**Kick-off: layer palletizer for client packing halls**

We run end-of-line packing for small drinks plants, and we build and maintain our own equipment. At most sites two people still stack trays by hand. We need a semi-automatic layer palletizer: it gathers packs into a layer and lays the layer on a pallet. One person brings the empty pallet and takes the full one away with a hand truck.

**What it must do**
- Packs: mostly 24-can trays, 396 x 264 mm, eight to a layer; others 100 to 200 mm high. Many are open trays in thin film.
- Layers up to 800 x 1,200 mm and 200 kg, on 800 x 1,200 mm pallets to EN 13698-1 standing at floor level.
- Loaded pallet up to 1,900 mm high.
- At least 10 trays a minute, two shifts a day.

**What it meets on site**
- The client's line delivers packs in single file, 1,100 mm above the floor, from the rear.
- Supply: 400 V three-phase, 4 kW installed, and air at 6 bar.
- Plot 5.0 x 6.5 m with guards, infeed and operator's desk; ceiling 3.0 m; total mass under 2 t without control cabinet and load.
- Indoor halls with mopped floors and spilt drinks.

**Safety**
- ISO 13857 for reach through openings, ISO 13855 for the distance at the pallet exit.
- With the machine stopped for access, the raised load may not sink more than 30 mm if part of the hoist breaks.

**Building it**
- 20 machines a year, from our own sheet-metal and welding shop. The press brake takes 3 m, and there is no money for dies or casting patterns.
- We move machines between clients, so it must come apart and go up again with hand tools and a forklift, without welding.
- Cost aim: €40,000 in parts and labour, without the control cabinet.

**Design reasoning**

## What a 200 kg layer asks

The layer weighs 1.96 kN. With friction of up to 0.5 on steel, sliding it takes 0.98 kN. Two shifts at 10 trays a minute make 10 x 60 x 16 x 250 / 8 = 300,000 layers a year, so running surfaces must be hard. Pallet top is at 169 mm on 25 mm runners, while packs arrive at 1,100 mm. The machine must therefore lower most layers and raise the last ones.

## Carrying loose packs

| Choice | Alternative at the brief's limits | Taken |
|---|---|---|
| Holding the layer | Side clamps: at friction 0.3, 1,960 / (2 x 0.3) = 3.3 kN a side, and the inner packs hang by friction. A robot with a layer gripper would use up most of the 2 t and the price. | A plate under the layer, drawn out to drop it |
| Stand | One column: its guide rollers carry 11 kN, plus a sideways moment | Two columns, 5.6 kN a roller |
| Lift | A motor on each side: two brakes and electronic levelling | One motor and a cross shaft |
| Short strokes | Electric axes: a motor and inverter each | Air cylinders, for price |

The plate waits behind the columns, takes the layer, runs 1,500 mm forward over the pallet and withdraws while a bar holds the packs back.

## Portal and lift

Each column is a 150 x 280 mm lipped channel in 5 mm sheet, 2,687 mm long, so it folds in one piece on the 3 m brake. It weighs about 72 kg; 8 mm sheet would add some 40 kg to each. With the plate back, layer, plate and frame pull backwards with about 4 kN·m. Rollers 360 mm apart in two trolleys carry 4 / 2 / 0.36 = 5.6 kN each. They run on welded-in tracks of 450 HB steel, not on the soft sheet.

The moving mass is estimated at 590 kg loaded, or 5.8 kN. The 2.2 kW gearmotor gives 8.25 kN at 250 mm/s; 1.5 kW at that speed would give 5.6 kN, too little. Its 30 N·m brake holds 30 x 34 / 0.058 = 17.6 kN at the chains.

The 40 mm cross shaft twists about 1° between the sprockets at rated load, which is 1 mm at the chains. Its keyways are in line, so both sprockets are in phase.

## The plate and what stops the packs

The plate is 8 mm stainless. Between its edge rollers it sags about 6 mm: 4.7 mm under an 800 mm wide layer and 1.6 mm under its own weight. A 6 mm plate would sag some 14 mm of the 20 mm left above the stack. Rollers every 250 mm keep at least four under each edge. Polyethylene strips hold the edges down.

| Axis | Needs | Gets |
|---|---|---|
| Lift | 5.8 kN | 8.25 kN |
| Plate | 0.98 kN plus rolling drag | 1.44 kN |
| Holding bar, still | at most 0.98 kN x 0.236 m = 230 N·m | 7.5 x 60 = 450 N·m, brake |
| Pusher | 0.98 kN | 1.87 kN |
| Row belt | 2 x 0.35 x 981 = 690 N | 44 / 0.043 = 1,020 N |
| Side guides, each | at most 0.98 kN | 1.18 kN |

The bar's motor is rated at 200 N·m, but it only swings the bar; the brake takes the stripping load, through gears ordered for 230 N·m: no margin, so measure the friction or order stronger gears. An encoder sets where the board stops the layer. Side guides close from 1,090 to 690 mm.

## Filling the layer from the side

A row of four trays gathers on a belt beside the plate, and a rodless cylinder pushes it across. The second push moves the first row on. The push acts 0.65 m behind the cylinder's driver, so 640 N·m goes into two blocks 240 mm apart on a profile rail, 2.7 kN each, instead of into the cylinder. A slower feed belt holds the line back during a push.

## Catching a broken hoist

On each side of the carriage a sprung bolt meets a rack of 25 mm pitch on the column. Air withdraws it; any emergency stop dumps the air. I allow 40 kN a bolt: at the housing's mouth 40 kN x 10 mm bends it to about 160 MPa; the rack's tooth bears it on 10 x 15 mm at 267 MPa, against 355 for S355.

## Materials and processes at 20 a year

| Pieces | Material | Process and what it asks |
|---|---|---|
| Columns, feet, beam, rails | S235, 5 and 10 mm | Laser, fold, weld; each under 3 m |
| Tracks | Wear steel 450 HB | Sawn flat, welded in warm; running face masked from paint |
| Side and trolley plates | S235, 12 and 20 mm | Laser; bores reamed |
| Plate, deck, belt cheeks | Stainless 304 | Laser; plate edge ground, the rest folded |
| Cross shafts | C45 | Sawn bar, ground 0.04 mm under nominal, keyways milled 0.02 mm over P9 in one setting, then 10 µm of nickel, which leaves shafts 0.02 mm under |
| Driven bar stub | S355 | Sawn, ground; weldable |
| Lock bolts; racks and pusher upright | 42CrMo4; S355 | Sawn, nose hardened, nickel-plated, then baked against hydrogen cracks; laser |
| Guide brackets | Aluminium 6061-T6 | Laser, tapped |
| Guide and wear strips | HDPE | Sawn and milled from bar |
| Table, pusher frame, fence | S235 tube | Sawn, welded; posts hot-dip galvanised |
| Infeed tunnel | PET, 5 mm | Laser, bent hot |

Gearmotors, drum motors, bearings, rollers, chains, cylinders, rail, valves and sensors are bought in standard sizes that our fitters can replace.

## Cables and hoses

Everything starts at a box and an air unit on the left column, with two plug sockets for the cabinet's cables. A tray carries the lines up, behind the beam and down to the right column, where a cable chain feeds the carriage. Leads to belts, desk and the exit's left post run along the floor; the right post's lead goes round the fence in a duct.

## Putting it up and keeping it running

Slide each trolley into its column from the top end while the column lies flat, and tie it fast; lowered in upright, it would need 2.70 + 0.43 = 3.13 m under a 3.0 m ceiling. Stand the columns and anchor each before the forklift lets go, since one alone tips easily on its 160 mm wide foot. Then bolt and dowel the beam. Fit shaft, chains and gearmotor. Bolt the carriage frame between the side plates, slide the plate in from the front, then add bar and guides. Table, pallet station and fence follow. Hatches 1,700 to 1,900 mm up give access to the rollers' eccentrics and the chain anchors. Jack screws level the carriage and tension the plate chains and belts.

## Check against the brief

| Target | Verdict |
|---|---|
| 200 kg layer | Met by the forces above, except the bar's gears; moving mass to be weighed |
| 800 x 1,200 mm layers | Met, but layers over 1,060 mm need the pallet runners re-anchored up to 150 mm forward |
| Packs 100 to 200 mm high | Met: tunnel 240 mm high; the holding board starts 46 to 50 mm above the plate |
| 1,900 mm load | Met: a last 100 mm layer needs the plate at 1,845 mm; the overtravel switch trips near 1,950 mm |
| 10 trays a minute, two shifts | To be tested: two pushes, refill and lowest layer take about 42 s for eight, 11 a minute before ramps. Ramps and pallet changes may take 6 s a layer; beyond that the pusher must be faster |
| Infeed at 1,100 mm; 4 kW, 400 V | Met: belt top at 1,100 mm; 3.78 kW of motors and 0.12 kW of controls; cylinders sized at 6 bar |
| Plot and ceiling | Met: 4.14 x 6.14 m, 2.70 m high |
| Under 2 t | Met by estimate: 1,430 to 1,630 kg |
| Spills and mopping | Partly met: stainless, zinc, paint and sealed boxes. Shafts and lock bolts would rust if left bare, so they are nickel-plated, with allowance in their fits; the pusher's rail and blocks are chrome-plated. The tracks are bare and need oil, as do the chains; leads on the floor still need covers |
| ISO 13857 at the infeed | Missed: 1,060 mm to the row belt and 1,530 mm to the pusher exceed an arm's reach of 850 mm, but that figure holds for openings up to 120 mm, and the tunnel is 440 x 240 mm. Its mouth needs screens set close round the pack in use and a light curtain, muted only while a pack, moving or held back, fills the gap |
| ISO 13857 under the fence | Missed: the panels end 180 mm up, 464 mm from the lowered carriage. Mesh skirts must close the gap to 20 mm |
| ISO 13855 at the exit | To be tested: a 0.2 s stop asks 1,600 x 0.2 + 850 = 1,170 mm. With only the 1,330 mm panels along the right side, the entrance would stand 905 mm from the plate at full reach; a 310 mm panel more on each side makes it 1,255 mm, enough for a stop of (1,255 - 850) / 1,600 = 0.25 s. Time the stop. The barrier's window runs from 320 to 1,010 mm, but three beams belong at 300, 700 and 1,100 mm: fit a taller barrier, start it lower and work out the reach over it |
| 30 mm sink when stopped | Not shown: 25 mm of pitch, plus 4.2 mm to stop 5.8 kN if both bolts land together at 40 kN each. Test the catch; past 30 mm, the racks need a finer pitch |
| No site welding | Met: the welded units join by screws and anchors |
| €40,000 | Not costed: parts and labour have to be priced; folded sheet, one lift motor and air cylinders serve it |

Weak spots still open:
- If both chains broke in motion, the bolts would need at least 30 ms to come out, so the drop could exceed one pitch. Work out the force of that catch, and speed up the valves if it passes 40 kN.
- The lower buffers meet the carriage with the plate 9 mm below pallet top. Until the stop plates go up by that and the buffers' squash, only the overtravel switch prevents it.
- Packs step down 17 mm from the rail onto the plate; tall packs need a trial, and a sloped strip if they tip.
- The pusher's fixed stroke leaves layers narrower than 800 mm off centre; the side guides centre them only down to 690 mm. Narrower ones need longer cylinders; the sites must say.

The rear door's switch keeps it locked until the machine has stopped. With a latch alone, a hand at 1,600 mm/s could reach the carriage, 464 mm inside the fence, in 0.29 s. A safety timer in the cabinet frees the lock 3 s after a stop, or later if the timed stops ask for it; a knob on the inside frees it at any time and stops the machine.

The model that follows still has the open tunnel mouth: where the curtain's muting sensors stand, and how the screens are set to each pack, has to be worked out. I won't release it until the curtain, screens, skirts and taller barrier are fitted, the weak spots closed, the stops timed and the 40 kN catch tested.

design.py (build123d, millimetres) builds the pieces and their assembly, and ends with product, the parts list, where each made piece names the folder of its shop programs. Its other words: bodies: what moves as one, the first standing still; joins: how the copies of a body hold; joints: a tree, each at 0 in the pose drawn; stops: copies that meet at the end of a range; couples: gears, screws, belts and cables; cables: drawn only; order: each copy with the way it comes from, and how far; show: about six seconds of the product at work; stands: false if it is held, hung or bolted down; mounted: what a wall, door or bench holds; carries: the load of its use; yearly: how many are made in a year; spec: the ratings, loads, sizes and flows of such a product; drives: what moves each axis; tools: tool points with their payload. Part 1 of 6:

FILE: design.py
"""Two-column layer palletizer: portal, lifting carriage with retracting plate, infeed table, guards and console."""
import math
from functools import cache

from build123d import *


# ---- Standard sizes ----
PITCH = {4: 0.7, 5: 0.8, 6: 1.0, 8: 1.25, 10: 1.5, 12: 1.75, 16: 2.0}  # ISO 261 coarse
CLEAR = {4: 4.5, 5: 5.5, 6: 6.6, 8: 9, 10: 11, 12: 13.5, 16: 17.5}  # ISO 273 medium
CAP_HEAD = {4: 7, 5: 8.5, 6: 10, 8: 13, 10: 16, 12: 18, 16: 24}  # ISO 4762
BUTTON_HEAD = {4: (7.6, 2.2), 5: (9.5, 2.75), 6: (10.5, 3.3), 8: (14, 4.4)}  # ISO 7380
FITTING = 5  # the screws of boxes, trays and brackets, in sheet one diameter thick
CIRCLIP = {20: (19, 1.3, 1.2), 16: (15.2, 1.1, 1)}  # DIN 471 by shaft: groove, its width, the ring's
HEXAGON = {6: (10, 4, 5.2), 8: (13, 5.3, 6.8), 10: (16, 6.4, 8.4), 12: (18, 7.5, 10.8), 16: (24, 10, 14.8), 20: (30, 12.5, 18)}  # across flats, head, nut
WASHER = {8: (8.4, 16, 1.6), 12: (13.5, 24, 8), 16: (17, 30, 3)}  # ISO 7089; the thick one is DIN 7989
SINK = 2.24  # ISO 10642 head, in thread diameters
DRILL_POINT = math.tan(math.radians(31))  # the cone of a 118 degree drill, in radii
KEY = {40: (12, 8, 5), 25: (8, 7, 4)}  # DIN 6885 by shaft: width, height, depth in the shaft
PLUG_GRIP, PLUG_FINS = 0.5, [(z, z + 0.8) for z in (-4, -7, -10)]  # the fins of a tube plug, over the tube's bore
KEY_GRIP = 0.02  # off the width of a P9 keyway
SLIP = 0.02  # off the shafts, nickel included, that slip into bought hubs and bearings
JACK, JACK_AXIS, JACK_GAP, JACK_LUG, TENSION_BLOCK = 10, 12, 15, (24, 30, 15), (24, 16)  # the screws that level and tension
SIDES = (1, -1)  # right, left

# ---- Portal ----
HEIGHT, COLUMN_X = 2700, 630  # COLUMN_X: the inner faces
COLUMN_W, COLUMN_D, COLUMN_T, COLUMN_SLOT = 150, 280, 5, 130
COLUMN_OUT, COLUMN_Y = COLUMN_X + COLUMN_W, COLUMN_D / 2
LID_T = 3
COLUMN_TOP = HEIGHT - LID_T
FOOT_T, FOOT_BEND, FOOT_FRONT, FOOT_LIP, FOOT_KNEE, FOOT_GUSSET = 10, 12, -640, 55, (300, 80), 240
FOOT_REAR = 1250
FOOT_ANCHORS = (-570, -250, 400, 1180)  # for M16 floor anchors
TRACK_X, TRACK_W, TRACK_T, TRACK_Z = 700, 40, 10, (200, 2520)
HEAD_T, HEAD_H = 12, 164
BEAM_Z, BEAM_T, END_T = 2520, 5, 20
BEAM_BOLT_Y, BEAM_BOLT_Z, DOWEL_D, DOWEL_Z, LID_SCREW_Y = 102, (2555, 2660), 10, 2608, 60
STOP_Z, STOP_T, STOP_X, BUFFER, TOP_BUFFER_Y = 217, 15, 648, 40, 35
SWITCH_Y, SWITCH_Z = 105, (2420, 2190, 150, 80)  # top overtravel, two slow-downs and bottom overtravel
CHAIN_SENSOR, CHAIN_SENSOR_SCREWS = (40, 2470), 44  # y, z on the outer walls, beside the strand that carries the carriage
HATCH_Y, HATCH_Z, HATCH_LAP, HATCH_T = (-115, 48), (1700, 1900), (10, 25), 3  # for the rollers' eccentrics and the chain anchors
COLUMN_EARTH, SHELF_EARTH, CHEEK_EARTH = (-110, 300), (735, 1040), (230, 1045)  # the last is counted from the motor drum
TRAY_Y, TRAY_Z, TRAY_L, TRAY_END, BEAM_TRAY_Z = 100, {1: 2050, -1: 1600}, {1: 800, -1: 1700}, 50, 2620  # wire trays, by their middles
BASE_BOX, AIR_UNIT, COLUMN_BOX = (-50, 500), (-55, 830), (-50, 1415)  # y, z on the outer walls
BASE_BOX_SIZE, COLUMN_BOX_SIZE, AIR_UNIT_SCREWS, BOX_LUG = (150, 220, 130), (120, 94, 100), [(-55, -40), (55, -40)], 12
BASE_LUG = 28
LOOP_Y, LOOP_X, LOOP_Z, LOOP_SCREWS = 400, (720, 920), 1420, [(55, -20), (55, 20), (95, 0)]  # cable chain: its plane, its two runs, its fixed end

# ---- Lift drive: ISO 606 12B-1 chains ----
LIFT_RANGE = (-915, 935)  # the first layer is laid at -886, and the overtravel switch trips at -895
SHAFT_D, SHAFT_Y, SHAFT_Z, SHAFT_X, SHAFT_CHAMFER = 40, -58, 2605, (-965, 830), 0.4
LIFT_PITCH, LIFT_TEETH, LIFT_CHAIN_X = 19.05, 19, 733
LIFT_R = LIFT_PITCH / 2 / math.sin(math.pi / LIFT_TEETH)
LIFT_SPAN = 131.5 * LIFT_PITCH  # 282 links
LIFT_IDLER_Z, LIFT_RUN_Y = SHAFT_Z - LIFT_SPAN, SHAFT_Y + LIFT_R
LIFT_HUB, LIFT_KEY, GEAR_KEY = 15, 36, 100  # LIFT_HUB: from the teeth to the key's middle and the set screw
IDLER_W, LIFT_SEAT, PLATE_SEAT = 18, 20, 16
FLANGE_PCD, FLANGE_SPIGOT, FLANGE_T, INSERT_OUT = 120, 100, 11, 41  # UCFC 208
ARM_T, ARM_PCD, STAY_Y = 8, 115, 100
GEAR_X, GEAR_W, COVER_SCREW = -(COLUMN_OUT + INSERT_OUT + ARM_T), 140, 48
ENCODER_REACH, ENCODER_ARM, ENCODER_SCREW, ENCODER_GRUB, ENCODER_GLAND = 85, STAY_Y - SHAFT_Y, 26, -8, (28, 56)

# ---- Trolleys and side plates; heights as drawn, with the carriage level with the table ----
RAIL_TOP, RAIL_X = 1100, 605  # RAIL_X: the outer faces
SIDE_T, SIDE_TOP = 12, 445
SIDE_OUT = RAIL_X + SIDE_T
SIDE_OUTLINE = [(-235, -125), (295, -125), (295, -10), (225, 30), (230, 145), (310, 195), (310, 285), (195, SIDE_TOP), (10, SIDE_TOP), (10, 420),
                (-25, 420), (-25, SIDE_TOP), (-60, SIDE_TOP), (-60, 480), (-90, 480), (-90, 440), (-160, 360), (-160, 10), (-235, -20)]
WINDOW_W, WINDOW_Z = 50, (1235, 1412)
BLOCK_Z, BLOCK_W, BLOCK_H, BLOCK_BOLTS = (1487, 1222), 120, 100, (90, 65)
TROLLEY_X, TROLLEY_T, TROLLEY_W, TROLLEY_Z = 670, 20, 244, (1130, 1560)
MAIN_ROLLER, SMALL_ROLLER = (52, 24, 20, 41), (32, 14, 12, 25)  # KRE 52 and KR 32: tyre, its width, stud, its length
ECCENTRIC = (24, 18)  # the KRE's collar, which sets its play by 1 either way; drawn on the stud's axis
ROLLER_PLAY, SIDE_PLAY, ROLLER_THREAD, ROLLER_SHANK = 0.1, 0.5, 1.5, 12  # ROLLER_SHANK: the plain length of a KR 32's stud
MAIN_ROLLER_Y, MAIN_ROLLER_Z = COLUMN_Y - COLUMN_T - TRACK_T - MAIN_ROLLER[0] / 2 - ROLLER_PLAY, (1165, 1525)
SIDE_ROLLER_X = COLUMN_X + COLUMN_T + SMALL_ROLLER[0] / 2 + SIDE_PLAY
ANCHOR_Z, ANCHOR_FACE, ANCHOR_SIZE, LINK_HOLES = 1355, 12.5, (70, 50, 70), (38, 38)
ANCHOR_SCREWS, ANCHOR_TRIM, ANCHOR_SLOT, NUT_PLATE = [(30, -18), (30, 18)], 7, 16, (10, 30)  # the anchors slide 7 either way, which levels the carriage

# ---- Carriage frame, plate and its drive: ISO 606 08B-1 chains ----
RAIL_W, RAIL_H, RAIL_T, RAIL_Y = 55, 125, 5, (-884, 1714)
RAIL_IN, RAIL_BOTTOM = RAIL_X - RAIL_W, RAIL_TOP - RAIL_H
WALL_T, WALL_H = 8, 97
PLATE_Z, PLATE_T, PLATE_W, PLATE_Y, PLATE_TRAVEL = 1075, 8, 1189, (470, 1690), 1500
TONGUE_W, TONGUE, BEVEL, BEVEL_LAND = 1090, 170, 30, 3  # the tongue runs out past the rails, so that a layer of 1200 gets ahead of the bar
LEAD_IN, LEAD_IN_ANGLE = 4, 15  # ramps under the plate's four corners lift it onto each roller, with 2.7 of sag under a full layer
ROLLER_Y, ROLLER_Z = [-650 + 250 * k for k in range(10)], PLATE_Z - SMALL_ROLLER[0] / 2
BOLT_Z, SIDE_BOLT_Y = 1021, (-210, -172, 200, 240)  # the rear two also hold the lock
BACKING, BACKING_Y = (12, 30), (-650, 300)
CROSS, CROSS_Y = 50, (450, 1665)
DRIVE_D, DRIVE_Y, DRIVE_Z, DRIVE_X = 25, 1490, 1022, (-588, 805)
PLATE_PITCH, PLATE_TEETH, PLATE_CHAIN_X = 12.7, 15, 585
PLATE_R = PLATE_PITCH / 2 / math.sin(math.pi / PLATE_TEETH)
PLATE_SPAN = 182.5 * PLATE_PITCH  # 380 links
PLATE_IDLER_Y = DRIVE_Y - PLATE_SPAN
PLATE_HUB, PLATE_KEY, WORM_KEY = 11, 25, 70
LINK_Y, LINK_SCREW, DRIVE_BLOCK = 810, 30, (11.4, 80, 15)  # the block fills an outer link
LUG_HOLE, LUG_HOLE_H, LUG_SIZE = 4.3, 13, (1.6, 11, 20.8)  # 08B M1 attachments, their heights from the pins
LUG_Z = DRIVE_Z + PLATE_R + LUG_HOLE_H
END_SENSOR_Z, END_SENSOR_X, END_SENSOR_LEAD = 1080, 597.5, (20, 150)  # they see the plate's edge so far before each buffer: stop and slow down
WEAR_L, WEAR_T, WEAR_SCREWS, WEAR_SCREW_X = 2200, 5.5, range(-1050, 1051, 700), 568  # under the chains' return runs
OVAL_BOLTS, OVAL_T, OVAL_SCREW = 75, 10, 21  # two-bolt flange bearing, 25 mm
WORM_HALF, WORM_REACH, WORM_OFFSET, WORM_PCD, WORM_ARM, WORM_ARM_T, WORM_STAY = 44, 60, 50, 85, 100, 6, 108  # size 50 worm gearbox
WORM_X = WORM_STAY + WORM_ARM_T + WORM_HALF  # its middle, from the face that carries it
CAP_T, CAP_TAB, CAP_SCREW, CAP_SCREW_Z, CAP_BUFFER_X, PLATE_BUFFER = 6, 30, 18, (1000, 1075), 568, (20, 30)
STRIP_Y, STRIP_L, STRIP_SCREWS, STRIP_SCREW_X, STRIP_LIP = 415, 2546, range(-1200, 1201, 240), 575, 9.5
PLATE_PLAY = (2, 1.5)  # beside and above the plate: room for the welded frame's scatter
SHELF_Y, SHELF_W, SHELF_T, SHELF_SCREW_Y, SHELF_SCREW_Z = (370, 1330), 150, 5, (420, 750, 1000, 1280), 1070
CARRIAGE_BOX, CARRIAGE_BOX_SIZE, VALVE_BLOCK, VALVE_SCREWS = (660, 850), (90, 240, 175), (660, 550), 110
PHOTOCELL, PHOTOCELL_SCREWS = (-725, 1025), 25

# ---- Holding bar ----
PIVOT_Y, PIVOT_Z, BAR_ARM, BAR_LEAN, BAR_SWING = 225, 1365, 195, 15, 165
BAR_D, BAR_X, BAR_ARM_T, BAR_HEAD = 35, 515, 15, 54
HYPOID_HALF, HYPOID_REACH, HYPOID_OFFSET, HYPOID_PCD = 56, 72, 55, 95  # size 63 helical-hypoid gearbox
HAT_T, HAT_W, HAT_DEPTH, HAT_INSIDE, HAT_BOLT, HAT_FOOT = 8, 90, 105, 55, 90, 112  # its bracket, the last three from the pivot
HYPOID_X = SIDE_OUT + HAT_DEPTH + HYPOID_HALF
STUB_L = {1: HYPOID_X + HYPOID_HALF - BAR_X, -1: SIDE_OUT + SHAFT_X[1] - COLUMN_OUT - BAR_X}  # the left one carries an encoder, as the top shaft does
PIVOT_HOLE, BAR_ENCODER_TURN = 32, 85
BOARD, CLAMP_X, CLAMP_SIZE, CLAMP_BOLTS = (670, 15, 75), (-275, 0, 275), (30, 58, 71), 52  # DIN 3015 clamps, size 5

# ---- Side guides: ISO 15552 cylinders, 50 mm bore ----
GUIDE_X, GUIDE_Y, GUIDE_Z, GUIDE_T, GUIDE_SPAN, GUIDE_FLANGE = 545, (-858, 95), 1172, 5, (-57, 48), 35
GUIDE_CYLINDER_Y, GUIDE_STROKE, GUIDE_CYLINDER_BOLTS, ROD_REACH = -445, 200, 46.5, 37
GUIDE_ROD_D, GUIDE_ROD_L, GUIDE_ROD_Y, BUSHING_SCREWS, BUSHING_L = 20, 490, 155, (24, 36), 80
COLLAR = (40, 30)  # the collars end the stroke at the layer's width; drawn set for the narrowest layer
BRACKET_T, BRACKET_W, BRACKET_Z, BRACKET_BOLTS, BOSS = 15, 400, (995, 1215), (-170, 0, 170), (30, 25)

LOCK_X, LOCK_Y, LOCK_Z, LOCK_STROKE = 652, 180, 1051, 15
LOCK_SQUARE, LOCK_PLAY, LOCK_BOLT_L, LOCK_RAMP = 25, 0.1, 68, 35
LOCK_HOUSING, LOCK_CYLINDER, LOCK_SCREWS = (59, 75, 90), (49, 59), 32.5
RACK_T, RACK_W, RACK_PITCH, RACK_DEPTH, RACK_TEETH = 15, 35, 25, 12, 76
TIP_LAND, ROOT_LAND, RACK_Z = 3, 4, 87

TABLE_Z, TABLE_X, TABLE_BEAM_Y, TABLE_LEG_X, TABLE_TUBE, TABLE_BEAM_H = 997, (-2360, -630), (610, 1630), (-2150, -880), 60, 120
TABLE_BEAM_Z, LEG_Z, PAD_T, STRETCHER_Z = TABLE_Z - TABLE_BEAM_H / 2, 100, 12, 250
DECK_X, DECK_Y, DECK_T, DECK_FOLD, DECK_SCREW_Y, DECK_SCREW_Z = (-1126, -622), (475, 1700), 3, 40, (600, 1090, 1580), 1073
BEARER = (40, 100)
BEARER_X = (DECK_X[0] + DECK_T + BEARER[0] / 2, sum(DECK_X) / 2, DECK_X[1] - DECK_T - BEARER[0] / 2)
BELT_X, BELT_W, BELT_T, DRUM_D, DRUM_Y = -1352, 420, 3, 80, (530, 2105)
DRUM_Z = RAIL_TOP - BELT_T - DRUM_D / 2
CHEEK_TOP, ROW_STOP = RAIL_TOP - 5, (10, 15)
V_GUIDE, V_GROOVE = (10, 6), (12, 7)  # K10 profile under the belts
SPINDLE_D, SPINDLE_FLATS, SPINDLE_END, KEEPER, KEEPER_SCREWS = 25, 20, 32, (72, 24, 4), 48  # the drum motors' hollow left ends
CHEEK_IN, CHEEK_T, CHEEK_FOOT, CHEEK_BOLT, CHEEK_ENDS, ROW_SENSOR = 214, 6, 45, 190, (55, 45), (2020, 1150)
CHEEK_OUT = CHEEK_IN + CHEEK_T
# The slower feed belt spaces the cartons, so that the row sensor counts them, and holds the line back while a row is pushed off
FEED_Y, FEED_FRAME_Y, FEED_LEG_X, FEED_CHEEK_TOP = (2210, 3170), (2420, 3020), 250, 1130
TUNNEL_Y, TUNNEL_H, TUNNEL_T, TUNNEL_SCREW_Y, TUNNEL_SCREW_Z = (2170, 3210), 240, 5, (2290, 2720, 3150), 1115
STOP_BOX, STOP_BOX_Y, STOP_BOX_Z = (70, 60), (1850, 2350), 1055  # emergency stops on the right cheeks, inside the cell and by its door
PUSHER_X, PUSHER_STROKE, PUSHER_BORE, PUSHER_SLIDE, PUSHER_CAP = -1700, 1300, 63, 320, 55
PUSHER_HOME = TABLE_X[0] + PUSHER_CAP + PUSHER_SLIDE / 2
RODLESS_L, RODLESS_W = PUSHER_STROKE + PUSHER_SLIDE + 2 * PUSHER_CAP, 106
RODLESS_BOLTS = [(x, z) for x in (25, RODLESS_L - 25) for z in (-30, 30)]
RODLESS_BACK = TABLE_BEAM_Y[0] - TABLE_TUBE / 2
WAY_BEAM, WAY_L, WAY_Z, WAY_SCREWS = (100, 60, 6), 1660, 800, range(-810, 811, 60)  # a profile rail takes the pusher's moments off its cylinder
WAY, WAY_BLOCK, WAY_BLOCK_SCREWS, WAY_BLOCK_X = (22, 23), (84, 40, 48), 35, 120  # ISO 12090-1, size 25
WAY_X, WAY_FACE = PUSHER_HOME + PUSHER_STROKE / 2, RODLESS_BACK - WAY_BEAM[0]
PUSHER_FACE = WAY_FACE - WAY_BLOCK[1]
UPRIGHT_T, UPRIGHT_BOLTS, PUSHER_BEAM, PUSHER_BEAM_L, PUSHER_Z, PUSHER_ARM, PUSHER_ARM_Y = 12, (160, 70), 80, 1060, 1155, 40, (720, 1450)
PUSHER_POST_Z = (WAY_Z - 20, PUSHER_Z + PUSHER_BEAM / 2)
BLADE_Y, BLADE_Z, BLADE_T = (490, 1680), (1110, 1230), 3
PUSHER_VALVE_X, PUSHER_VALVE_SCREWS, PUSHER_REEDS = -1000, 50, [(x, -30) for x in (130, RODLESS_L - 130)]

# ---- Pallet station and load ----
# The runners are anchored through slots: as drawn for layers up to 1060 long, slid forward for the full 1200. The guides stand 100 wider for a 1000 pallet.
PALLET, PALLET_Y = (800, 1200, 144), -250  # EN 13698-1
RUNNER_X, RUNNER_W, RUNNER_H, RUNNER_T, RAMP_L, RAMP_TOE = (-350, 0, 350), 100, 25, 3, 95, 25
PALLET_STOP, STATION_SHIFT = (110, 6, 220), 150
KERB_X, KERB_L, KERB_H, KERB_T, KERB_FOOT, PALLET_SENSOR_Z = 410, 1100, 155, 4, 50, 36
CAN_D, CAN_H, CARTON, CARTON_T = 65, 115, (396, 264, 58), 1

# ---- Guards ----
FENCE_RIGHT, FENCE_LEFT, FENCE_FRONT, FENCE_REAR = 1410, -1470, -2250, 2210
POST, POST_Z, POST_LEG, POST_LEG_H, POST_BASE = 40, (170, 2085), 35, 290, (230, 90, 10)
FRAME, PANEL_Z, MESH_PITCH, MESH_WIRE, MESH_LAP = 30, (180, 2080), 30, 2.5, 10
PANEL_H, PANEL_MID = PANEL_Z[1] - PANEL_Z[0], sum(PANEL_Z) / 2
WIDE, MEDIUM, SHORT, NARROW, INFEED, INFEED_H = 1330, 990, 640, 310, 1190, 630  # panel widths; INFEED_H: its two screens
JAMB_X = 120  # narrows the infeed opening
INFILL_X, INFILL_WINDOW, INFILL_SCREW_X = (-INFEED / 2, JAMB_X + FRAME / 2), (472, (990, 1350)), (-530, -230, 70)  # closes it round the tunnel
PANEL_BOLTS = (750, -660)  # from the middle; stiles of the runs along y stand upside down, so that bolts cross in a corner post
SPARE_HOLE, SPARE_HOLES = 7, (-800, 800)  # through the faces of stiles and posts, from the middle
SLEEVE, SLEEVE_HOLE = (12, 1.5), 12.1  # welded into stiles and posts and dressed flush, so that the bolts clamp solid steel
FENCE_BAY = FENCE_FRONT + NARROW + WIDE + SHORT + 3 * POST  # the left fence steps out round the table here
FENCE_FAR = FENCE_LEFT - MEDIUM - POST
DOOR_POST_X = (FENCE_RIGHT - MEDIUM - POST, FENCE_FAR + SHORT + INFEED + 2 * POST)
POSTS = [*[(FENCE_RIGHT, FENCE_REAR - k * (WIDE + POST)) for k in range(4)], (FENCE_RIGHT, FENCE_FRONT), *[(x, FENCE_REAR) for x in (*DOOR_POST_X, FENCE_FAR + SHORT + POST)],
         *[(FENCE_FAR, FENCE_REAR - k * (MEDIUM + POST)) for k in range(3)], *[(FENCE_LEFT, y) for y in (FENCE_BAY, FENCE_BAY - SHORT - POST, FENCE_FRONT + NARROW + POST, FENCE_FRONT)]]
DOOR_X, DOOR_Y, DOOR_TRAVEL, DOOR_TRACK_Z, DOOR_TRACK, HANGER_X, HANGER_L = 710, 2263, 795, 2110, (42, 42), 395, 80
DOOR_GUIDE_X, DOOR_SWITCH_Z = 280, PANEL_MID - PANEL_BOLTS[1]
HANDLE_D, HANDLE, HANDLE_BEND, HANDLE_INSET = 12, (160, 50), 24, 10
DUCT, DUCT_Z, DUCT_SCREW_Z = (70, 50), 2045, 2020
ENTRY_W, ENTRY_D, ENTRY_T, ENTRY_H, ENTRY_Y, ENTRY_BASE = 130, 110, 3, 2100, -2330, (230, 8)
ENTRY_X = {1: FENCE_RIGHT - POST / 2 - NARROW - ENTRY_W / 2, -1: FENCE_LEFT + POST / 2 + NARROW + ENTRY_W / 2}
ENTRY_ROW, ENTRY_ROW_Y = [280 + 55 * k for k in range(33)], 45
BARRIER_ROWS = (0, 14)
BEACON_Z, BEACON_REACH, BEACON_SCREWS = 2268, 36, 38

# ---- Console ----
CONSOLE, CONSOLE_SIZE, CONSOLE_FRONT, CONSOLE_FLAT, CONSOLE_T = (-1725, -2750, 915), (450, 320, 215), 115, 55, 2
CONSOLE_SLOPE = math.degrees(math.atan2(CONSOLE_SIZE[2] - CONSOLE_FRONT, CONSOLE_SIZE[1] - CONSOLE_FLAT))
STAND, STAND_BASE = 100, (350, 10)
FASCIA, FASCIA_SCREWS, SCREEN_AT, SCREEN, SCREEN_SCREWS = (415, 240, 3), (395, 220), (72, 18), (178, 140), (162, 124)
CLINCH_HOLE = 5.4  # for an M4 clinch nut
LAMPS_AT, BUTTONS_AT, STOP_AT = [(-154 + 42 * k, 60) for k in range(3)], [(-154 + 42 * k, 0) for k in range(3)], (-112, -65)  # IEC 60947-5-1, 22.5 holes

RIGHT, LEFT, REAR, FRONT, UP, DOWN = (1, 0, 0), (-1, 0, 0), (0, 1, 0), (0, -1, 0), (0, 0, 1), (0, 0, -1)
ALONG = {"x": RIGHT, "y": REAR, "z": UP}
CUT, MIDDLE, ON_FLOOR = Mode.SUBTRACT, [(0, 0)], (Align.CENTER, Align.CENTER, Align.MIN)


# ---- Features. Across an axis, places are (y, z), (x, z) or (x, y) ----
def spot(axis, along, u=0, v=0):
    return {"x": (along, u, v), "y": (u, along, v), "z": (u, v, along)}[axis]


def across(axis, along):
    return Plane(spot(axis, along), x_dir=REAR if axis == "x" else RIGHT, z_dir=FRONT if axis == "y" else ALONG[axis])


def half(size):
    return -size / 2, size / 2


def mid(span):
    return sum(span) / 2


def corners(u, v, centre=(0, 0)):
    return [(centre[0] + a, centre[1] + b) for a in half(u) for b in half(v)]


def on_circle(d, centre=(0, 0)):
    return corners(d / math.sqrt(2), d / math.sqrt(2), centre)


def prism(axis, section, span, mode=Mode.ADD):
    extrude(across(axis, min(span)) * section, abs(span[1] - span[0]), dir=ALONG[axis], mode=mode)


def block(x, y, z, mode=Mode.ADD):
    with Locations([(sum(x) / 2, sum(y) / 2, sum(z) / 2)]):
        Box(*(abs(b - a) for a, b in (x, y, z)), mode=mode)


def rod(axis, d, span, places=MIDDLE, mode=Mode.ADD):
    with Locations([Plane(spot(axis, min(span), *p), z_dir=ALONG[axis]).location for p in places]):
        Cylinder(d / 2, abs(span[1] - span[0]), align=ON_FLOOR, mode=mode)


def drill(axis, d, span, places=MIDDLE):
    rod(axis, d, span, places, CUT)


def lathe(axis, profile, start=0, way=1, places=MIDDLE, mode=Mode.ADD):
    """Revolves a profile of (radius, length) points, its length counted from start."""
    solid = Solid.revolve(Face(Wire.make_polygon([(r, 0, z) for r, z in profile])), 360, Axis.Z)
    with Locations([Plane(spot(axis, start, *p), z_dir=Vector(ALONG[axis]) * way).location for p in places]):
        add(solid, mode=mode)


def tap(axis, size, start, depth, places=MIDDLE, fine=None):
    """A blind thread, with the tap drill's hole three pitches deeper."""
    pitch = fine or PITCH[size]
    core, end = round(size - pitch, 1) / 2, abs(depth) + 3 * pitch
    profile = [(0, 0), (size / 2, 0), (size / 2, abs(depth)), (core, abs(depth)), (core, end), (0, end + core * DRILL_POINT)]
    lathe(axis, profile, start, math.copysign(1, depth), places, CUT)


def countersink(axis, size, span, places):
    r, top = CLEAR[size] / 2, SINK * size / 2
    depth = abs(span[1] - span[0])
    lathe(axis, [(0, 0), (top, 0), (r, top - r), (r, depth), (0, depth)], span[0], math.copysign(1, span[1] - span[0]), places, CUT)


# ---- Sketches ----
def outline(points, radius=0):
    with BuildSketch() as sketch:
        Polygon(*points, align=None)
        if radius:
            fillet(sketch.vertices(), radius)
    return sketch.sketch


def rectangle(u, v, radius=0):
    return outline([(u[0], v[0]), (u[1], v[0]), (u[1], v[1]), (u[0], v[1])], radius)


def slot(length, width, centre, angle=0):
    with BuildSketch() as sketch, Locations([centre]):
        SlotOverall(length, width, rotation=angle)
    return sketch.sketch


def hexagon(flats):
    with BuildSketch() as sketch:
        RegularPolygon(flats / 2, 6, major_radius=False)
    return sketch.sketch


def lever(d0, d1, length, angle=0):
    """Two round ends and their tangents."""
    lean = math.degrees(math.acos((d0 - d1) / 2 / length))
    ray = lambda d, a, x=0: (Vector(x, 0) + Vector(d / 2, 0).rotate(Axis.Z, a)).rotate(Axis.Z, angle)
    with BuildSketch() as sketch:
        with BuildLine():
            ThreePointArc(ray(d0, lean), ray(d0, 180), ray(d0, -lean))
            Line(ray(d0, -lean), ray(d1, -lean, length))
            ThreePointArc(ray(d1, -lean, length), ray(d1, 0, length), ray(d1, lean, length))
            Line(ray(d1, lean, length), ray(d0, lean))
        make_face()
    return sketch.sketch


def folded(t, *points, inside=None):
    """Section of a sheet that lies to the left of a path; the inside radius is one thickness, if no other is given."""
    inside = inside or t
    path = [Vector(p) for p in points]
    ways = [(b - a).normalized() for a, b in zip(path, path[1:])]
    lefts = [Vector(-w.Y, w.X) for w in ways]
    edges = [Edge.make_line(path[k], path[k] + lefts[k] * t) for k in (0, -1)]
    for shift in (0, t):
        last = path[0] + lefts[0] * shift
        for corner, a, b, left_a, left_b in zip(path[1:], ways, ways[1:], lefts, lefts[1:]):
            radius = inside + t if a.cross(b).Z > 0 else -inside
            centre = corner + (left_a + left_b) * (radius / (1 + a.dot(b)))
            arc = [centre - n * (radius - shift) for n in (left_a, (left_a + left_b).normalized(), left_b)]
            edges += [Edge.make_line(last, arc[0]), Edge.make_three_point_arc(*arc)]
            last = arc[2]
        edges.append(Edge.make_line(last, path[-1] + lefts[-1] * shift))
    return Face(Wire(edges))


def box_section(w, h, wall):
    """EN 10219 hollow section; its corner radius is two walls."""
    with BuildSketch() as sketch:
        RectangleRounded(w, h, 2 * wall)
        RectangleRounded(w - 2 * wall, h - 2 * wall, wall, mode=CUT)
    return sketch.sketch


def key_span(shaft):
    """Where a key begins and ends, from its shaft's axis."""
    _, height, depth = KEY[shaft]
    return shaft / 2 - depth, shaft / 2 - depth + height


def keyway(shaft, middle, length):
    """Cuts a round-ended keyway into the top of a shaft along x."""
    prism("z", slot(length, KEY[shaft][0] - KEY_GRIP, (middle, 0)), (key_span(shaft)[0], shaft), CUT)


def handed(side):
    """Turns the right-hand piece under construction into the left-hand one."""
    if side < 0:
        mirror(about=Plane.YZ, mode=Mode.REPLACE)


# ---- Portal. Column and foot: origin on the floor, in the middle of the column's inner face ----
FLANGE_BOLTS = on_circle(FLANGE_PCD, (SHAFT_Y, SHAFT_Z))
BEAM_BOLTS = [(y, z) for y in half(2 * BEAM_BOLT_Y) for z in BEAM_BOLT_Z]
BEAM_DOWELS = [(y, DOWEL_Z) for y in half(2 * BEAM_BOLT_Y)]
BASE_BOX_SCREWS = corners(BASE_BOX_SIZE[0] - 40, BASE_BOX_SIZE[1] + 2 * BASE_LUG, BASE_BOX)
COLUMN_BOX_SCREWS = [(COLUMN_BOX[0], COLUMN_BOX[1] + z) for z in half(COLUMN_BOX_SIZE[1] + 2 * BOX_LUG)]
AIR_SCREWS = [(AIR_UNIT[0] + y, AIR_UNIT[1] + z) for y, z in AIR_UNIT_SCREWS]
TRAY_SCREWS = {side: [(TRAY_Y, TRAY_Z[side] + z) for z in half(TRAY_L[side] - 2 * TRAY_END)] for side in SIDES}
BEAM_TRAY_SCREWS = [(x, BEAM_TRAY_Z) for x in half(TRAY_L[1] - 2 * TRAY_END)]
LOOP_BRACKET_SCREWS = [(y, LOOP_Z + z) for y, z in LOOP_SCREWS]
CHAIN_SENSOR_HOLES = [(CHAIN_SENSOR[0], CHAIN_SENSOR[1] + z) for z in half(CHAIN_SENSOR_SCREWS)]
HATCH, HATCH_SIZE = (mid(HATCH_Y), mid(HATCH_Z)), (HATCH_Y[1] - HATCH_Y[0], HATCH_Z[1] - HATCH_Z[0])
HATCH_SCREWS = (HATCH_SIZE[0] - 30, HATCH_SIZE[1] + HATCH_LAP[1])


def idler_slot():
    return slot(40, CLEAR[16], (SHAFT_Y, LIFT_IDLER_Z), 90)


@cache
def make_column(side=1):
    lip, wall = (0, COLUMN_T), (COLUMN_W - COLUMN_T, COLUMN_W)
    with BuildPart() as column:
        path = (0, -COLUMN_SLOT / 2), (0, -COLUMN_Y), (COLUMN_W, -COLUMN_Y), (COLUMN_W, COLUMN_Y), (0, COLUMN_Y), (0, COLUMN_SLOT / 2)
        prism("z", folded(COLUMN_T, *path), (FOOT_T, COLUMN_TOP))
        block((COLUMN_W - 25, COLUMN_W), half(COLUMN_D), (0, FOOT_T + FOOT_BEND + 1), CUT)  # clears the foot's bend
        drill("x", CLEAR[16], lip, BEAM_BOLTS)
        drill("x", DOWEL_D, lip, BEAM_DOWELS)
        drill("x", SHAFT_D + 10, lip, [(SHAFT_Y, SHAFT_Z)])
        drill("x", FLANGE_SPIGOT + 0.5, wall, [(SHAFT_Y, SHAFT_Z)])
        drill("x", CLEAR[12], wall, FLANGE_BOLTS)
        drill("x", CLEAR[12], wall, [(STAY_Y, SHAFT_Z)])
        prism("x", idler_slot(), wall, CUT)
        drill("x", 15, wall, [CHAIN_SENSOR])
        drill("x", CLEAR[FITTING], wall, CHAIN_SENSOR_HOLES)
        prism("x", rectangle(HATCH_Y, HATCH_Z, 25), wall, CUT)
        drill("x", FITTING, wall, corners(*HATCH_SCREWS, HATCH))
        if side > 0:
            drill("x", 4, lip, [(SWITCH_Y, z) for z in SWITCH_Z])
        drill("x", FITTING, wall, TRAY_SCREWS[side] + (COLUMN_BOX_SCREWS + LOOP_BRACKET_SCREWS if side > 0 else [*BASE_BOX_SCREWS, *AIR_SCREWS, COLUMN_EARTH]))
        handed(side)
    return column.part


@cache
def make_hatch_cover():
    with BuildPart() as cover:
        prism("z", rectangle(*(half(size + 2 * lap) for size, lap in zip(HATCH_SIZE, HATCH_LAP)), 10), (0, HATCH_T))
        drill("z", CLEAR[FITTING], (0, HATCH_T), corners(*HATCH_SCREWS))
    return cover.part


@cache
def make_foot(side=1):
    out = COLUMN_W + FOOT_T
    with BuildPart() as foot:
        prism("y", folded(FOOT_T, (0, 0), (out, 0), (out, FOOT_GUSSET), inside=FOOT_BEND), (FOOT_FRONT, FOOT_REAR))
        with BuildSketch(Plane.YZ) as web:
            Polygon((FOOT_FRONT, 0), (FOOT_REAR, 0), (FOOT_REAR, FOOT_LIP), FOOT_KNEE, (COLUMN_Y, FOOT_GUSSET), (-COLUMN_Y, FOOT_GUSSET),
                    (-FOOT_KNEE[0], FOOT_KNEE[1]), (FOOT_FRONT, FOOT_LIP), align=None)
            fillet(web.vertices().filter_by_position(Axis.Y, FOOT_LIP, FOOT_GUSSET), 20)
        extrude(amount=out, mode=Mode.INTERSECT)
        prism("x", idler_slot(), (COLUMN_W, out), CUT)
        drill("z", 18, (0, FOOT_T), [(COLUMN_W / 2, y) for y in FOOT_ANCHORS])
        handed(side)
    return foot.part


@cache
def make_track():
    with BuildPart() as track:
        Box(TRACK_W, TRACK_T, TRACK_Z[1] - TRACK_Z[0], align=ON_FLOOR)
    return track.part


@cache
def make_head_plate():  # origin on the top shaft
    top = COLUMN_TOP - 10 - SHAFT_Z
    with BuildPart() as plate:
        prism("x", rectangle([y - SHAFT_Y for y in half(COLUMN_D - 24)], (top - HEAD_H, top), 5), half(HEAD_T))
        drill("x", FLANGE_SPIGOT + 0.5, half(HEAD_T))
        drill("x", 12, half(HEAD_T), [*on_circle(FLANGE_PCD), (STAY_Y - SHAFT_Y, 0)])
    return plate.part


@cache
def make_stop_plate():  # ties the lips and carries the lower buffer
    with BuildPart() as plate:
        prism("z", rectangle((COLUMN_X + COLUMN_T - STOP_X, 18), half(200)), (-STOP_T, 0))
        drill("z", 8, (-STOP_T, 0))
    return plate.part


@cache
def make_lock_rack():  # ratchet teeth: flat on top, ramped below
    root, length = RACK_W - RACK_DEPTH, RACK_TEETH * RACK_PITCH
    with BuildPart() as rack:
        with BuildSketch(Plane.YZ):
            add(rectangle((0, root), (0, length)))
            with Locations([(0, RACK_PITCH * k) for k in range(RACK_TEETH)]):
                Polygon((root, ROOT_LAND), (RACK_W, RACK_PITCH - TIP_LAND), (RACK_W, RACK_PITCH), (root, RACK_PITCH), align=None)
        extrude(amount=RACK_T / 2, both=True)
    return rack.part


TOP_BUFFERS = [(side * (COLUMN_X - END_T / 2), TOP_BUFFER_Y) for side in SIDES]


@cache
def make_beam():
    top = COLUMN_TOP - BEAM_Z
    with BuildPart() as beam:
        prism("x", folded(BEAM_T, (-COLUMN_Y, top), (-COLUMN_Y, 0), (COLUMN_Y, 0), (COLUMN_Y, top)), half(2 * COLUMN_X))
        drill("z", CLEAR[8], (0, BEAM_T), TOP_BUFFERS)
        drill("y", FITTING, (COLUMN_Y - BEAM_T, COLUMN_Y), [(x, z - BEAM_Z) for x, z in BEAM_TRAY_SCREWS])
    return beam.part


@cache
def make_end_plate():
    top, lower = COLUMN_TOP - BEAM_Z, lambda places: [(y, z - BEAM_Z) for y, z in places]
    with BuildPart() as plate:
        block(half(END_T), half(COLUMN_D - 2 * BEAM_T), (BEAM_T, top))
        chamfer(plate.edges().filter_by(Axis.X).group_by(Axis.Z)[0], 2 * BEAM_T)
        drill("x", SHAFT_D + 10, half(END_T), lower([(SHAFT_Y, SHAFT_Z)]))
        drill("x", CLEAR[16], half(END_T), lower(BEAM_BOLTS))
        drill("x", DOWEL_D, half(END_T), lower(BEAM_DOWELS))
        tap("z", 6, top, -15, [(0, y) for y in half(2 * LID_SCREW_Y)])
        tap("z", 8, BEAM_T, 16, [(0, TOP_BUFFER_Y)])
    return plate.part


LID_SCREWS = corners(2 * COLUMN_X - END_T, 2 * LID_SCREW_Y)


@cache
def make_lid():
    with BuildPart() as lid:
        with BuildSketch():
            RectangleRounded(2 * COLUMN_OUT, COLUMN_D, 2 * COLUMN_T)
        extrude(amount=LID_T)
        drill("z", CLEAR[6], (0, LID_T), LID_SCREWS)
    return lid.part


# ---- Lift drive ----
TOP_KEYWAYS = [(LIFT_CHAIN_X - LIFT_HUB, LIFT_KEY), (LIFT_HUB - LIFT_CHAIN_X, LIFT_KEY), (GEAR_X - GEAR_W / 2, GEAR_KEY)]


@cache
def make_top_shaft():
    with BuildPart() as shaft:
        rod("x", SHAFT_D - SLIP, SHAFT_X)
        chamfer(shaft.edges().filter_by(GeomType.CIRCLE), SHAFT_CHAMFER)
        for middle, length in TOP_KEYWAYS:
            keyway(SHAFT_D, middle, length)
        tap("x", 16, SHAFT_X[0], 32)
        tap("x", 10, SHAFT_X[1], -20)
    return shaft.part


SHAFT_WASHER = (52, 6)


@cache
def make_shaft_washer():
    with BuildPart() as washer:
        rod("z", SHAFT_WASHER[0], (0, SHAFT_WASHER[1]))
        drill("z", CLEAR[16], (0, SHAFT_WASHER[1]))
    return washer.part


@cache
def make_torque_arm():
    with BuildPart() as arm:
        prism("x", lever(150, 56, STAY_Y - SHAFT_Y), (0, ARM_T))
        drill("x", 62, (0, ARM_T))
        drill("x", CLEAR[12], (0, ARM_T), [(STAY_Y - SHAFT_Y, 0)])
        countersink("x", 8, (ARM_T, 0), on_circle(ARM_PCD))
    return arm.part


LIFT_STAY, WORM_STAY_TUBE = (38, 12.5), (32, 10)  # tube and wall


def round_tube(d, wall, length):
    with BuildPart() as tube:
        with BuildSketch():
            Circle(d / 2)
            Circle(d / 2 - wall, mode=CUT)
        extrude(amount=length)
    return tube.part


@cache
def make_lift_stay():
    return round_tube(*LIFT_STAY, INSERT_OUT)


# Idler axles: seat, shoulder, its length, thread. The seat is m6 in the idler's bearing, which a circlip holds against the shoulder.
LIFT_AXLE = (LIFT_SEAT + 0.02, 32, COLUMN_OUT - COLUMN_T - LIFT_CHAIN_X - IDLER_W / 2, 16)
PLATE_AXLE = (PLATE_SEAT + 0.02, 22, RAIL_X - RAIL_T - PLATE_CHAIN_X - IDLER_W / 2, 8)
AXLE_NOSE = 5


def axle_profile(seat, shoulder, length, _):
    (groove, width, _), face, r = CIRCLIP[round(seat)], length + IDLER_W, seat / 2
    end = face + AXLE_NOSE
    return [(0, 0), (shoulder / 2, 0), (shoulder / 2, length), (r, length), (r, face), (groove / 2, face), (groove / 2, face + width), (r, face + width),
            (r, end - 1), (r - 1, end), (0, end)]


@cache
def make_lift_axle():
    with BuildPart() as axle:
        lathe("z", axle_profile(*LIFT_AXLE))
        tap("z", LIFT_AXLE[3], 0, 25)
    return axle.part


@cache
def make_plate_axle():
    with BuildPart() as axle:
        lathe("z", axle_profile(*PLATE_AXLE))
        drill("z", PLATE_AXLE[3], (0, PLATE_AXLE[2] + IDLER_W + AXLE_NOSE))
    return axle.part


STUB_PROFILE = [(0, -16), (4, -16), (5, -15), (5, -4), (3.9, -4), (3.9, 0), (10, 0), (10, 12), (5.99, 12), (5.99, 54), (5, 55), (0, 55)]  # M10, collar, 12 g6


@cache
def make_encoder_stub():
    with BuildPart() as stub:
        lathe("z", STUB_PROFILE)
        drill("x", 4, half(20), [(0, 6)])  # for a tommy bar
    return stub.part


BRACKET_SHEET = 3


@cache
def make_encoder_bracket():  # origin on the wall, under its bolt's hole
    reach, eye = ENCODER_REACH, ENCODER_SCREW - ENCODER_ARM
    with BuildPart() as bracket:
        prism("z", folded(BRACKET_SHEET, (0, 25), (0, -35), (reach - BRACKET_SHEET, -35), (reach - BRACKET_SHEET, eye - 10)), half(44))
        drill("x", CLEAR[12], (0, BRACKET_SHEET))
        drill("x", CLEAR[4], (reach - BRACKET_SHEET, reach), [(eye, 0)])
    return bracket.part


LOOP_T, LOOP_END_SCREWS = 5, 44


@cache
def make_loop_bracket():  # carries the cable chain's fixed end round the bar's gearmotor
    reach = LOOP_X[1] + 20 - COLUMN_OUT
    with BuildPart() as bracket:
        prism("z", folded(LOOP_T, (reach, LOOP_Y + 40), (reach, COLUMN_Y - 15), (0, COLUMN_Y - 15), (0, 35)), half(80))
        drill("x", CLEAR[FITTING], (0, LOOP_T), LOOP_SCREWS)
        drill("x", FITTING, (reach, reach + LOOP_T), [(LOOP_Y + y, 0) for y in half(LOOP_END_SCREWS)])
    return bracket.part


# ---- Trolleys ----
BLOCK_HOLES = [p for z in BLOCK_Z for p in corners(*BLOCK_BOLTS, (0, z))]
MAIN_ROLLERS = [(y, z) for z in MAIN_ROLLER_Z for y in half(2 * MAIN_ROLLER_Y)]
ANCHOR_Y = LIFT_RUN_Y + ANCHOR_FACE
ANCHOR_BOLTS = [(ANCHOR_Y + y, ANCHOR_Z + z) for y, z in ANCHOR_SCREWS]
PIVOT_SCREWS, HAT_BOLTS = ([(PIVOT_Y, PIVOT_Z + z) for z in half(span)] for span in (OVAL_BOLTS, 2 * HAT_BOLT))
BAR_ENCODER_BOLT = (PIVOT_Y - ENCODER_ARM * math.cos(math.radians(BAR_ENCODER_TURN)), PIVOT_Z - ENCODER_ARM * math.sin(math.radians(BAR_ENCODER_TURN)))
LOCK_LOW_BOLTS, LOCK_TOP_BOLTS = ([(y, z) for y in SIDE_BOLT_Y[2:]] for z in (BOLT_Z, 2 * LOCK_Z - BOLT_Z))
LOCK_DOWELS = [(mid(SIDE_BOLT_Y[2:]), z) for _, z in (LOCK_LOW_BOLTS[0], LOCK_TOP_BOLTS[0])]


def from_rail(places):
    """Heights counted from the rail's top, where the carriage's pieces have their origin."""
    return [(u, z - RAIL_TOP) for u, z in places]


@cache
def make_side_plate():
    through = half(SIDE_T)
    with BuildPart() as plate:
        prism("x", outline(SIDE_OUTLINE, 8), through)
        prism("x", rectangle(half(WINDOW_W), [z - RAIL_TOP for z in WINDOW_Z], 6), through, CUT)
        drill("x", CLEAR[12], through, from_rail(BLOCK_HOLES + [(y, BOLT_Z) for y in SIDE_BOLT_Y]))
        drill("x", PIVOT_HOLE, through, from_rail([(PIVOT_Y, PIVOT_Z)]))
        drill("x", 8, through, from_rail(PIVOT_SCREWS))
        drill("x", 12, through, from_rail([*LOCK_TOP_BOLTS, *HAT_BOLTS, BAR_ENCODER_BOLT]))
        drill("x", DOWEL_D, through, from_rail(LOCK_DOWELS))
    return plate.part


@cache
def make_trolley_plate():
    through = half(TROLLEY_T)
    with BuildPart() as plate:
        prism("x", rectangle(half(TROLLEY_W), [z - RAIL_TOP for z in TROLLEY_Z], 15), through)
        drill("x", ECCENTRIC[0], through, from_rail(MAIN_ROLLERS))
        drill("x", 12, through, from_rail(BLOCK_HOLES))
        (y, low), (_, high) = from_rail(ANCHOR_BOLTS)
        prism("x", slot(high - low + 2 * ANCHOR_TRIM + ANCHOR_SLOT, ANCHOR_SLOT, (y, mid((low, high))), 90), through, CUT)
    return plate.part


@cache
def make_trolley_block():  # reaches through the column's slot
    depth = TROLLEY_X - SIDE_OUT
    with BuildPart() as piece:
        block((0, depth), half(BLOCK_W), half(BLOCK_H))
        drill("x", CLEAR[12], (0, depth), corners(*BLOCK_BOLTS))
        tap("y", 12, BLOCK_W / 2, -28, [(SIDE_ROLLER_X - SIDE_OUT, 0)], ROLLER_THREAD)  # its mouth is reamed for the stud's plain shank
    return piece.part


@cache
def make_chain_anchor():
    with BuildPart() as anchor:
        block((0, ANCHOR_SIZE[0]), (0, ANCHOR_SIZE[1]), half(ANCHOR_SIZE[2]))
        countersink("x", 10, (ANCHOR_SIZE[0], 0), ANCHOR_SCREWS)
        tap("y", 6, 0, 11, corners(*LINK_HOLES, (LIFT_CHAIN_X - TROLLEY_X - TROLLEY_T, 0)))
    return anchor.part


@cache
def make_nut_plate():
    with BuildPart() as plate:
        block(half(NUT_PLATE[0]), half(NUT_PLATE[1]), half(ANCHOR_SIZE[2]))
        drill("x", 10, half(NUT_PLATE[0]), [(0, z) for _, z in ANCHOR_SCREWS])
    return plate.part


@cache
def make_jack_lug():  # origin on its screw's axis
    height, width, t = JACK_LUG
    with BuildPart() as lug:
        block((-JACK_AXIS, height - JACK_AXIS), half(width), (0, t))
        drill("z", JACK, (0, t))
    return lug.part


@cache
def make_tension_block():  # sits under an axle's bolt, for a jack screw to push on
    size, t = TENSION_BLOCK
    with BuildPart() as piece:
        Box(size, size, t, align=ON_FLOOR)
        Hole(CLEAR[8] / 2)
    return piece.part


# ---- Carriage frame and plate ----
FRAME_BOLT_Y = (*SIDE_BOLT_Y, *(GUIDE_CYLINDER_Y + y for y in BRACKET_BOLTS))
CAP_SCREWS = [(y, z) for y in (RAIL_Y[0] + CAP_SCREW, RAIL_Y[1] - CAP_SCREW) for z in CAP_SCREW_Z]
END_SENSOR_Y = [y for lead in END_SENSOR_LEAD for y in (PLATE_Y[1] - lead, PLATE_Y[0] + TONGUE - PLATE_TRAVEL + lead)]
END_SENSORS, LUG_HOLES = [(y, END_SENSOR_Z) for y in END_SENSOR_Y], [(LINK_Y + y, LUG_Z) for y in half(2 * PLATE_PITCH)]
WEAR_Y = DRIVE_Y - PLATE_SPAN / 2
DRIVE_BEARING_SCREWS = [(DRIVE_Y + y, DRIVE_Z) for y in half(OVAL_BOLTS)]
PHOTOCELL_HOLES = [(PHOTOCELL[0] + y, PHOTOCELL[1]) for y in half(PHOTOCELL_SCREWS)]
PLATE_GRUB_X = PLATE_CHAIN_X - LIFT_HUB


@cache
def make_rail(side=1):
    web = (-RAIL_T, 0)
    with BuildPart() as rail:
        prism("y", folded(RAIL_T, (WALL_T - RAIL_W, -RAIL_H), (0, -RAIL_H), (0, 0), (-RAIL_W, 0)), RAIL_Y)
        drill("x", SMALL_ROLLER[0] + 2, web, from_rail([(y, ROLLER_Z) for y in ROLLER_Y]))  # the rollers go in through these
        drill("x", CLEAR[12], web, from_rail([(y, BOLT_Z) for y in FRAME_BOLT_Y]))
        drill("x", DRIVE_D + 11, web, from_rail([(DRIVE_Y, DRIVE_Z)]))
        prism("x", slot(24, CLEAR[8], (PLATE_IDLER_Y, DRIVE_Z - RAIL_TOP)), web, CUT)
        drill("x", FITTING, web, from_rail(CAP_SCREWS))
        drill("z", 9, (-RAIL_H, RAIL_T - RAIL_H), [(PLATE_GRUB_X - RAIL_X, DRIVE_Y)])
        drill("x", 9, web, from_rail(LUG_HOLES))  # the chain is screwed to the plate through these
        countersink("z", 5, (0, -RAIL_T), [(STRIP_SCREW_X - RAIL_X, STRIP_Y + y) for y in STRIP_SCREWS])
        countersink("z", 5, (-RAIL_H, RAIL_T - RAIL_H), [(WEAR_SCREW_X - RAIL_X, WEAR_Y + y) for y in WEAR_SCREWS])
        if side > 0:
            drill("x", CLEAR[10], web, from_rail([(DRIVE_Y + WORM_ARM, DRIVE_Z)]))
            drill("x", FITTING, web, from_rail([(y, SHELF_SCREW_Z) for y in SHELF_SCREW_Y]))
            drill("x", 12, web, from_rail(END_SENSORS))
        handed(side)
    return rail.part


@cache
def make_inner_wall():
    through = half(WALL_T)
    with BuildPart() as wall:
        block(through, RAIL_Y, (-RAIL_H, WALL_H - RAIL_H))
        drill("x", SMALL_ROLLER[2], through, from_rail([(y, ROLLER_Z) for y in ROLLER_Y]))
        drill("x", DRIVE_D + 5, through, from_rail([(DRIVE_Y, DRIVE_Z)]))
        drill("x", 8, through, from_rail(DRIVE_BEARING_SCREWS))
        drill("x", 4, through, from_rail(PHOTOCELL_HOLES))
    return wall.part


@cache
def make_backing_bar():
    with BuildPart() as bar:
        block(half(BACKING[0]), BACKING_Y, half(BACKING[1]))
        drill("x", 12, half(BACKING[0]), [(y, 0) for y in FRAME_BOLT_Y])
    return bar.part


def box_tube(axis, w, h, wall, length):
    with BuildPart() as tube:
        prism(axis, box_section(w, h, wall), half(length))
    return tube.part


TUBE_WALL, TAPPED_WALL = 3, 4

@cache
def make_cross_tube():
    return box_tube("x", CROSS, CROSS, TUBE_WALL, 2 * RAIL_IN)


@cache
def make_end_cap(side=1):  # origin at the top outer corner of the rail's front end
    with BuildPart() as cap:
        prism("z", folded(CAP_T, (-RAIL_W, -2 * CAP_T), (CAP_T, -2 * CAP_T), (CAP_T, CAP_TAB)), (-RAIL_H, 0))
        fillet(cap.edges().filter_by(Axis.Y).group_by(Axis.X)[0], 15)
        drill("x", CLEAR[FITTING], (0, CAP_T), from_rail([(CAP_SCREW, z) for z in CAP_SCREW_Z]))
        drill("y", 6, (-2 * CAP_T, -CAP_T), from_rail([(CAP_BUFFER_X - RAIL_X, PLATE_Z + PLATE_T / 2)]))
        handed(side)
    return cap.part


STRIP_LOW, STRIP_EDGE = PLATE_Z + PLATE_T + PLATE_PLAY[1] - RAIL_TOP, PLATE_W / 2 + PLATE_PLAY[0] - RAIL_X
STRIP_SECTION = [(-RAIL_W, STRIP_LOW), (STRIP_EDGE, STRIP_LOW), (STRIP_EDGE, STRIP_LOW - STRIP_LIP), (-RAIL_T, STRIP_LOW - STRIP_LIP), (-RAIL_T, -2 * RAIL_T),
                 (-2 * RAIL_T, -RAIL_T), (-RAIL_W, -RAIL_T)]
STRIP_POCKET, STRIP_POCKETS = 13, from_rail([(y - STRIP_Y, z) for y, z in END_SENSORS])  # for the end sensors


@cache
def make_guide_strip():
    with BuildPart() as strip:
        prism("y", outline(STRIP_SECTION), half(STRIP_L))
        drill("z", 5, (STRIP_LOW, -RAIL_T), [(STRIP_SCREW_X - RAIL_X, y) for y in STRIP_SCREWS])
        r, depth = STRIP_POCKET / 2, -RAIL_T - STRIP_EDGE
        lathe("x", [(0, 0), (r, 0), (r, depth), (0, depth + r * DRILL_POINT)], -RAIL_T, -1, STRIP_POCKETS, CUT)
    return strip.part


WEAR_BACK = 15
WEAR_SECTION = [(-8, 0), (26, 0), (26, WEAR_T), (7, WEAR_T), (7, WEAR_BACK), (-8, WEAR_BACK)]


@cache
def make_wear_strip():  # origin under its row of screws
    with BuildPart() as strip:
        prism("y", outline(WEAR_SECTION), half(WEAR_L))
        drill("z", 5, (0, WEAR_BACK), [(0, y) for y in WEAR_SCREWS])
    return strip.part


PLATE_L, PLATE_SCREWS = PLATE_Y[1] - PLATE_Y[0], corners(2 * PLATE_CHAIN_X, 2 * LINK_SCREW, (0, LINK_Y))


def plate_outline():
    with BuildSketch() as sketch:
        add(rectangle(half(PLATE_W), (TONGUE, PLATE_L)))
        add(rectangle(half(TONGUE_W), (0, PLATE_L)))
    return sketch.sketch


@cache
def make_plate():  # origin under the middle of the stripping edge
    with BuildPart() as plate:
        extrude(plate_outline(), PLATE_T)
        prism("x", outline([(0, BEVEL_LAND), ((PLATE_T - BEVEL_LAND) / math.tan(math.radians(BEVEL)), PLATE_T), (0, PLATE_T)]), half(PLATE_W), CUT)
        run = LEAD_IN / math.tan(math.radians(LEAD_IN_ANGLE))
        for side in SIDES:
            for end, way in ((TONGUE, 1), (PLATE_L, -1)):
                prism("x", outline([(end, 0), (end + way * run, 0), (end, LEAD_IN)]), (side * TONGUE_W / 2, side * PLATE_W / 2), CUT)
        countersink("z", 5, (PLATE_T, 0), [(x, y - PLATE_Y[0]) for x, y in PLATE_SCREWS])
    return plate.part


@cache
def make_drive_block():  # under the plate, between the lugs of the chain's attachment links
    width, length, height = DRIVE_BLOCK
    with BuildPart() as piece:
        block(half(width), half(length), (-height, 0))
        drill("z", 5, (-height, 0), [(0, y) for y in half(2 * LINK_SCREW)])
        drill("x", 4, half(width), [(y - LINK_Y, z - PLATE_Z) for y, z in LUG_HOLES])
    return piece.part


DRIVE_KEYWAYS = [(PLATE_CHAIN_X - PLATE_HUB, PLATE_KEY), (PLATE_HUB - PLATE_CHAIN_X - 10, PLATE_KEY + 20), (RAIL_X + WORM_X, WORM_KEY)]  # the left one is open


@cache
def make_drive_shaft():
    with BuildPart() as shaft:
        rod("x", DRIVE_D - SLIP, DRIVE_X)
        chamfer(shaft.edges().filter_by(GeomType.CIRCLE), SHAFT_CHAMFER)
        for middle, length in DRIVE_KEYWAYS:
            keyway(DRIVE_D, middle, length)
    return shaft.part


@cache
def make_worm_arm():  # torque arm of the plate's gearmotor
    with BuildPart() as arm:
        prism("x", lever(112, 36, WORM_ARM), half(WORM_ARM_T))
        drill("x", 50, half(WORM_ARM_T))
        drill("x", CLEAR[8], half(WORM_ARM_T), on_circle(WORM_PCD))
        drill("x", CLEAR[10], half(WORM_ARM_T), [(WORM_ARM, 0)])
    return arm.part


@cache
def make_worm_stay():
    return round_tube(*WORM_STAY_TUBE, WORM_STAY)


CARRIAGE_BOX_SCREWS = corners(CARRIAGE_BOX_SIZE[0] - 40, CARRIAGE_BOX_SIZE[1] + 2 * BOX_LUG, CARRIAGE_BOX)
VALVE_BLOCK_SCREWS = [(VALVE_BLOCK[0], VALVE_BLOCK[1] + y) for y in half(VALVE_SCREWS)]
LOOP_FOOT_SCREWS = [(LOOP_X[0] - 35, LOOP_Y + y) for y in half(LOOP_END_SCREWS - 14)]


@cache
def make_shelf():
    with BuildPart() as shelf:
        prism("y", folded(SHELF_T, (SHELF_W, 0), (0, 0), (0, -42)), SHELF_Y)
        prism("x", slot(75, 45, (LINK_Y, -60), 90), (0, SHELF_T), CUT)  # leaves the rail's two access holes open
        drill("x", CLEAR[FITTING], (0, SHELF_T), from_rail([(y, SHELF_SCREW_Z) for y in SHELF_SCREW_Y]))
        drill("z", FITTING, (-SHELF_T, 0), [(x - RAIL_X, y) for x, y in [*CARRIAGE_BOX_SCREWS, *VALVE_BLOCK_SCREWS, *LOOP_FOOT_SCREWS, SHELF_EARTH]])
    return shelf.part


# ---- Holding bar, drawn upright on its pivot ----
BAR_WALL = 3


@cache
def make_bar_tube():
    return round_tube(BAR_D, BAR_WALL, 2 * (BAR_X + BAR_ARM_T))


@cache
def make_bar_arm():
    through = half(BAR_ARM_T)
    with BuildPart() as arm:
        prism("x", lever(BAR_HEAD, BAR_HEAD, BAR_ARM, 90), through)
        drill("x", DRIVE_D, through)
        drill("x", BAR_D + 0.1, through, [(0, BAR_ARM)])
        drill("y", 8, half(BAR_HEAD))
    return arm.part


STUB_KEY_X = HYPOID_X - BAR_X


@cache
def make_bar_stub(side=1):
    with BuildPart() as stub:
        rod("x", DRIVE_D - SLIP, (0, STUB_L[side]))
        chamfer(stub.edges().filter_by(GeomType.CIRCLE), SHAFT_CHAMFER)
        drill("y", 8, half(DRIVE_D), [(BAR_ARM_T / 2, 0)])
        if side > 0:
            keyway(DRIVE_D, STUB_KEY_X, WORM_KEY)
        else:
            tap("x", 10, STUB_L[side], -20)
    return stub.part
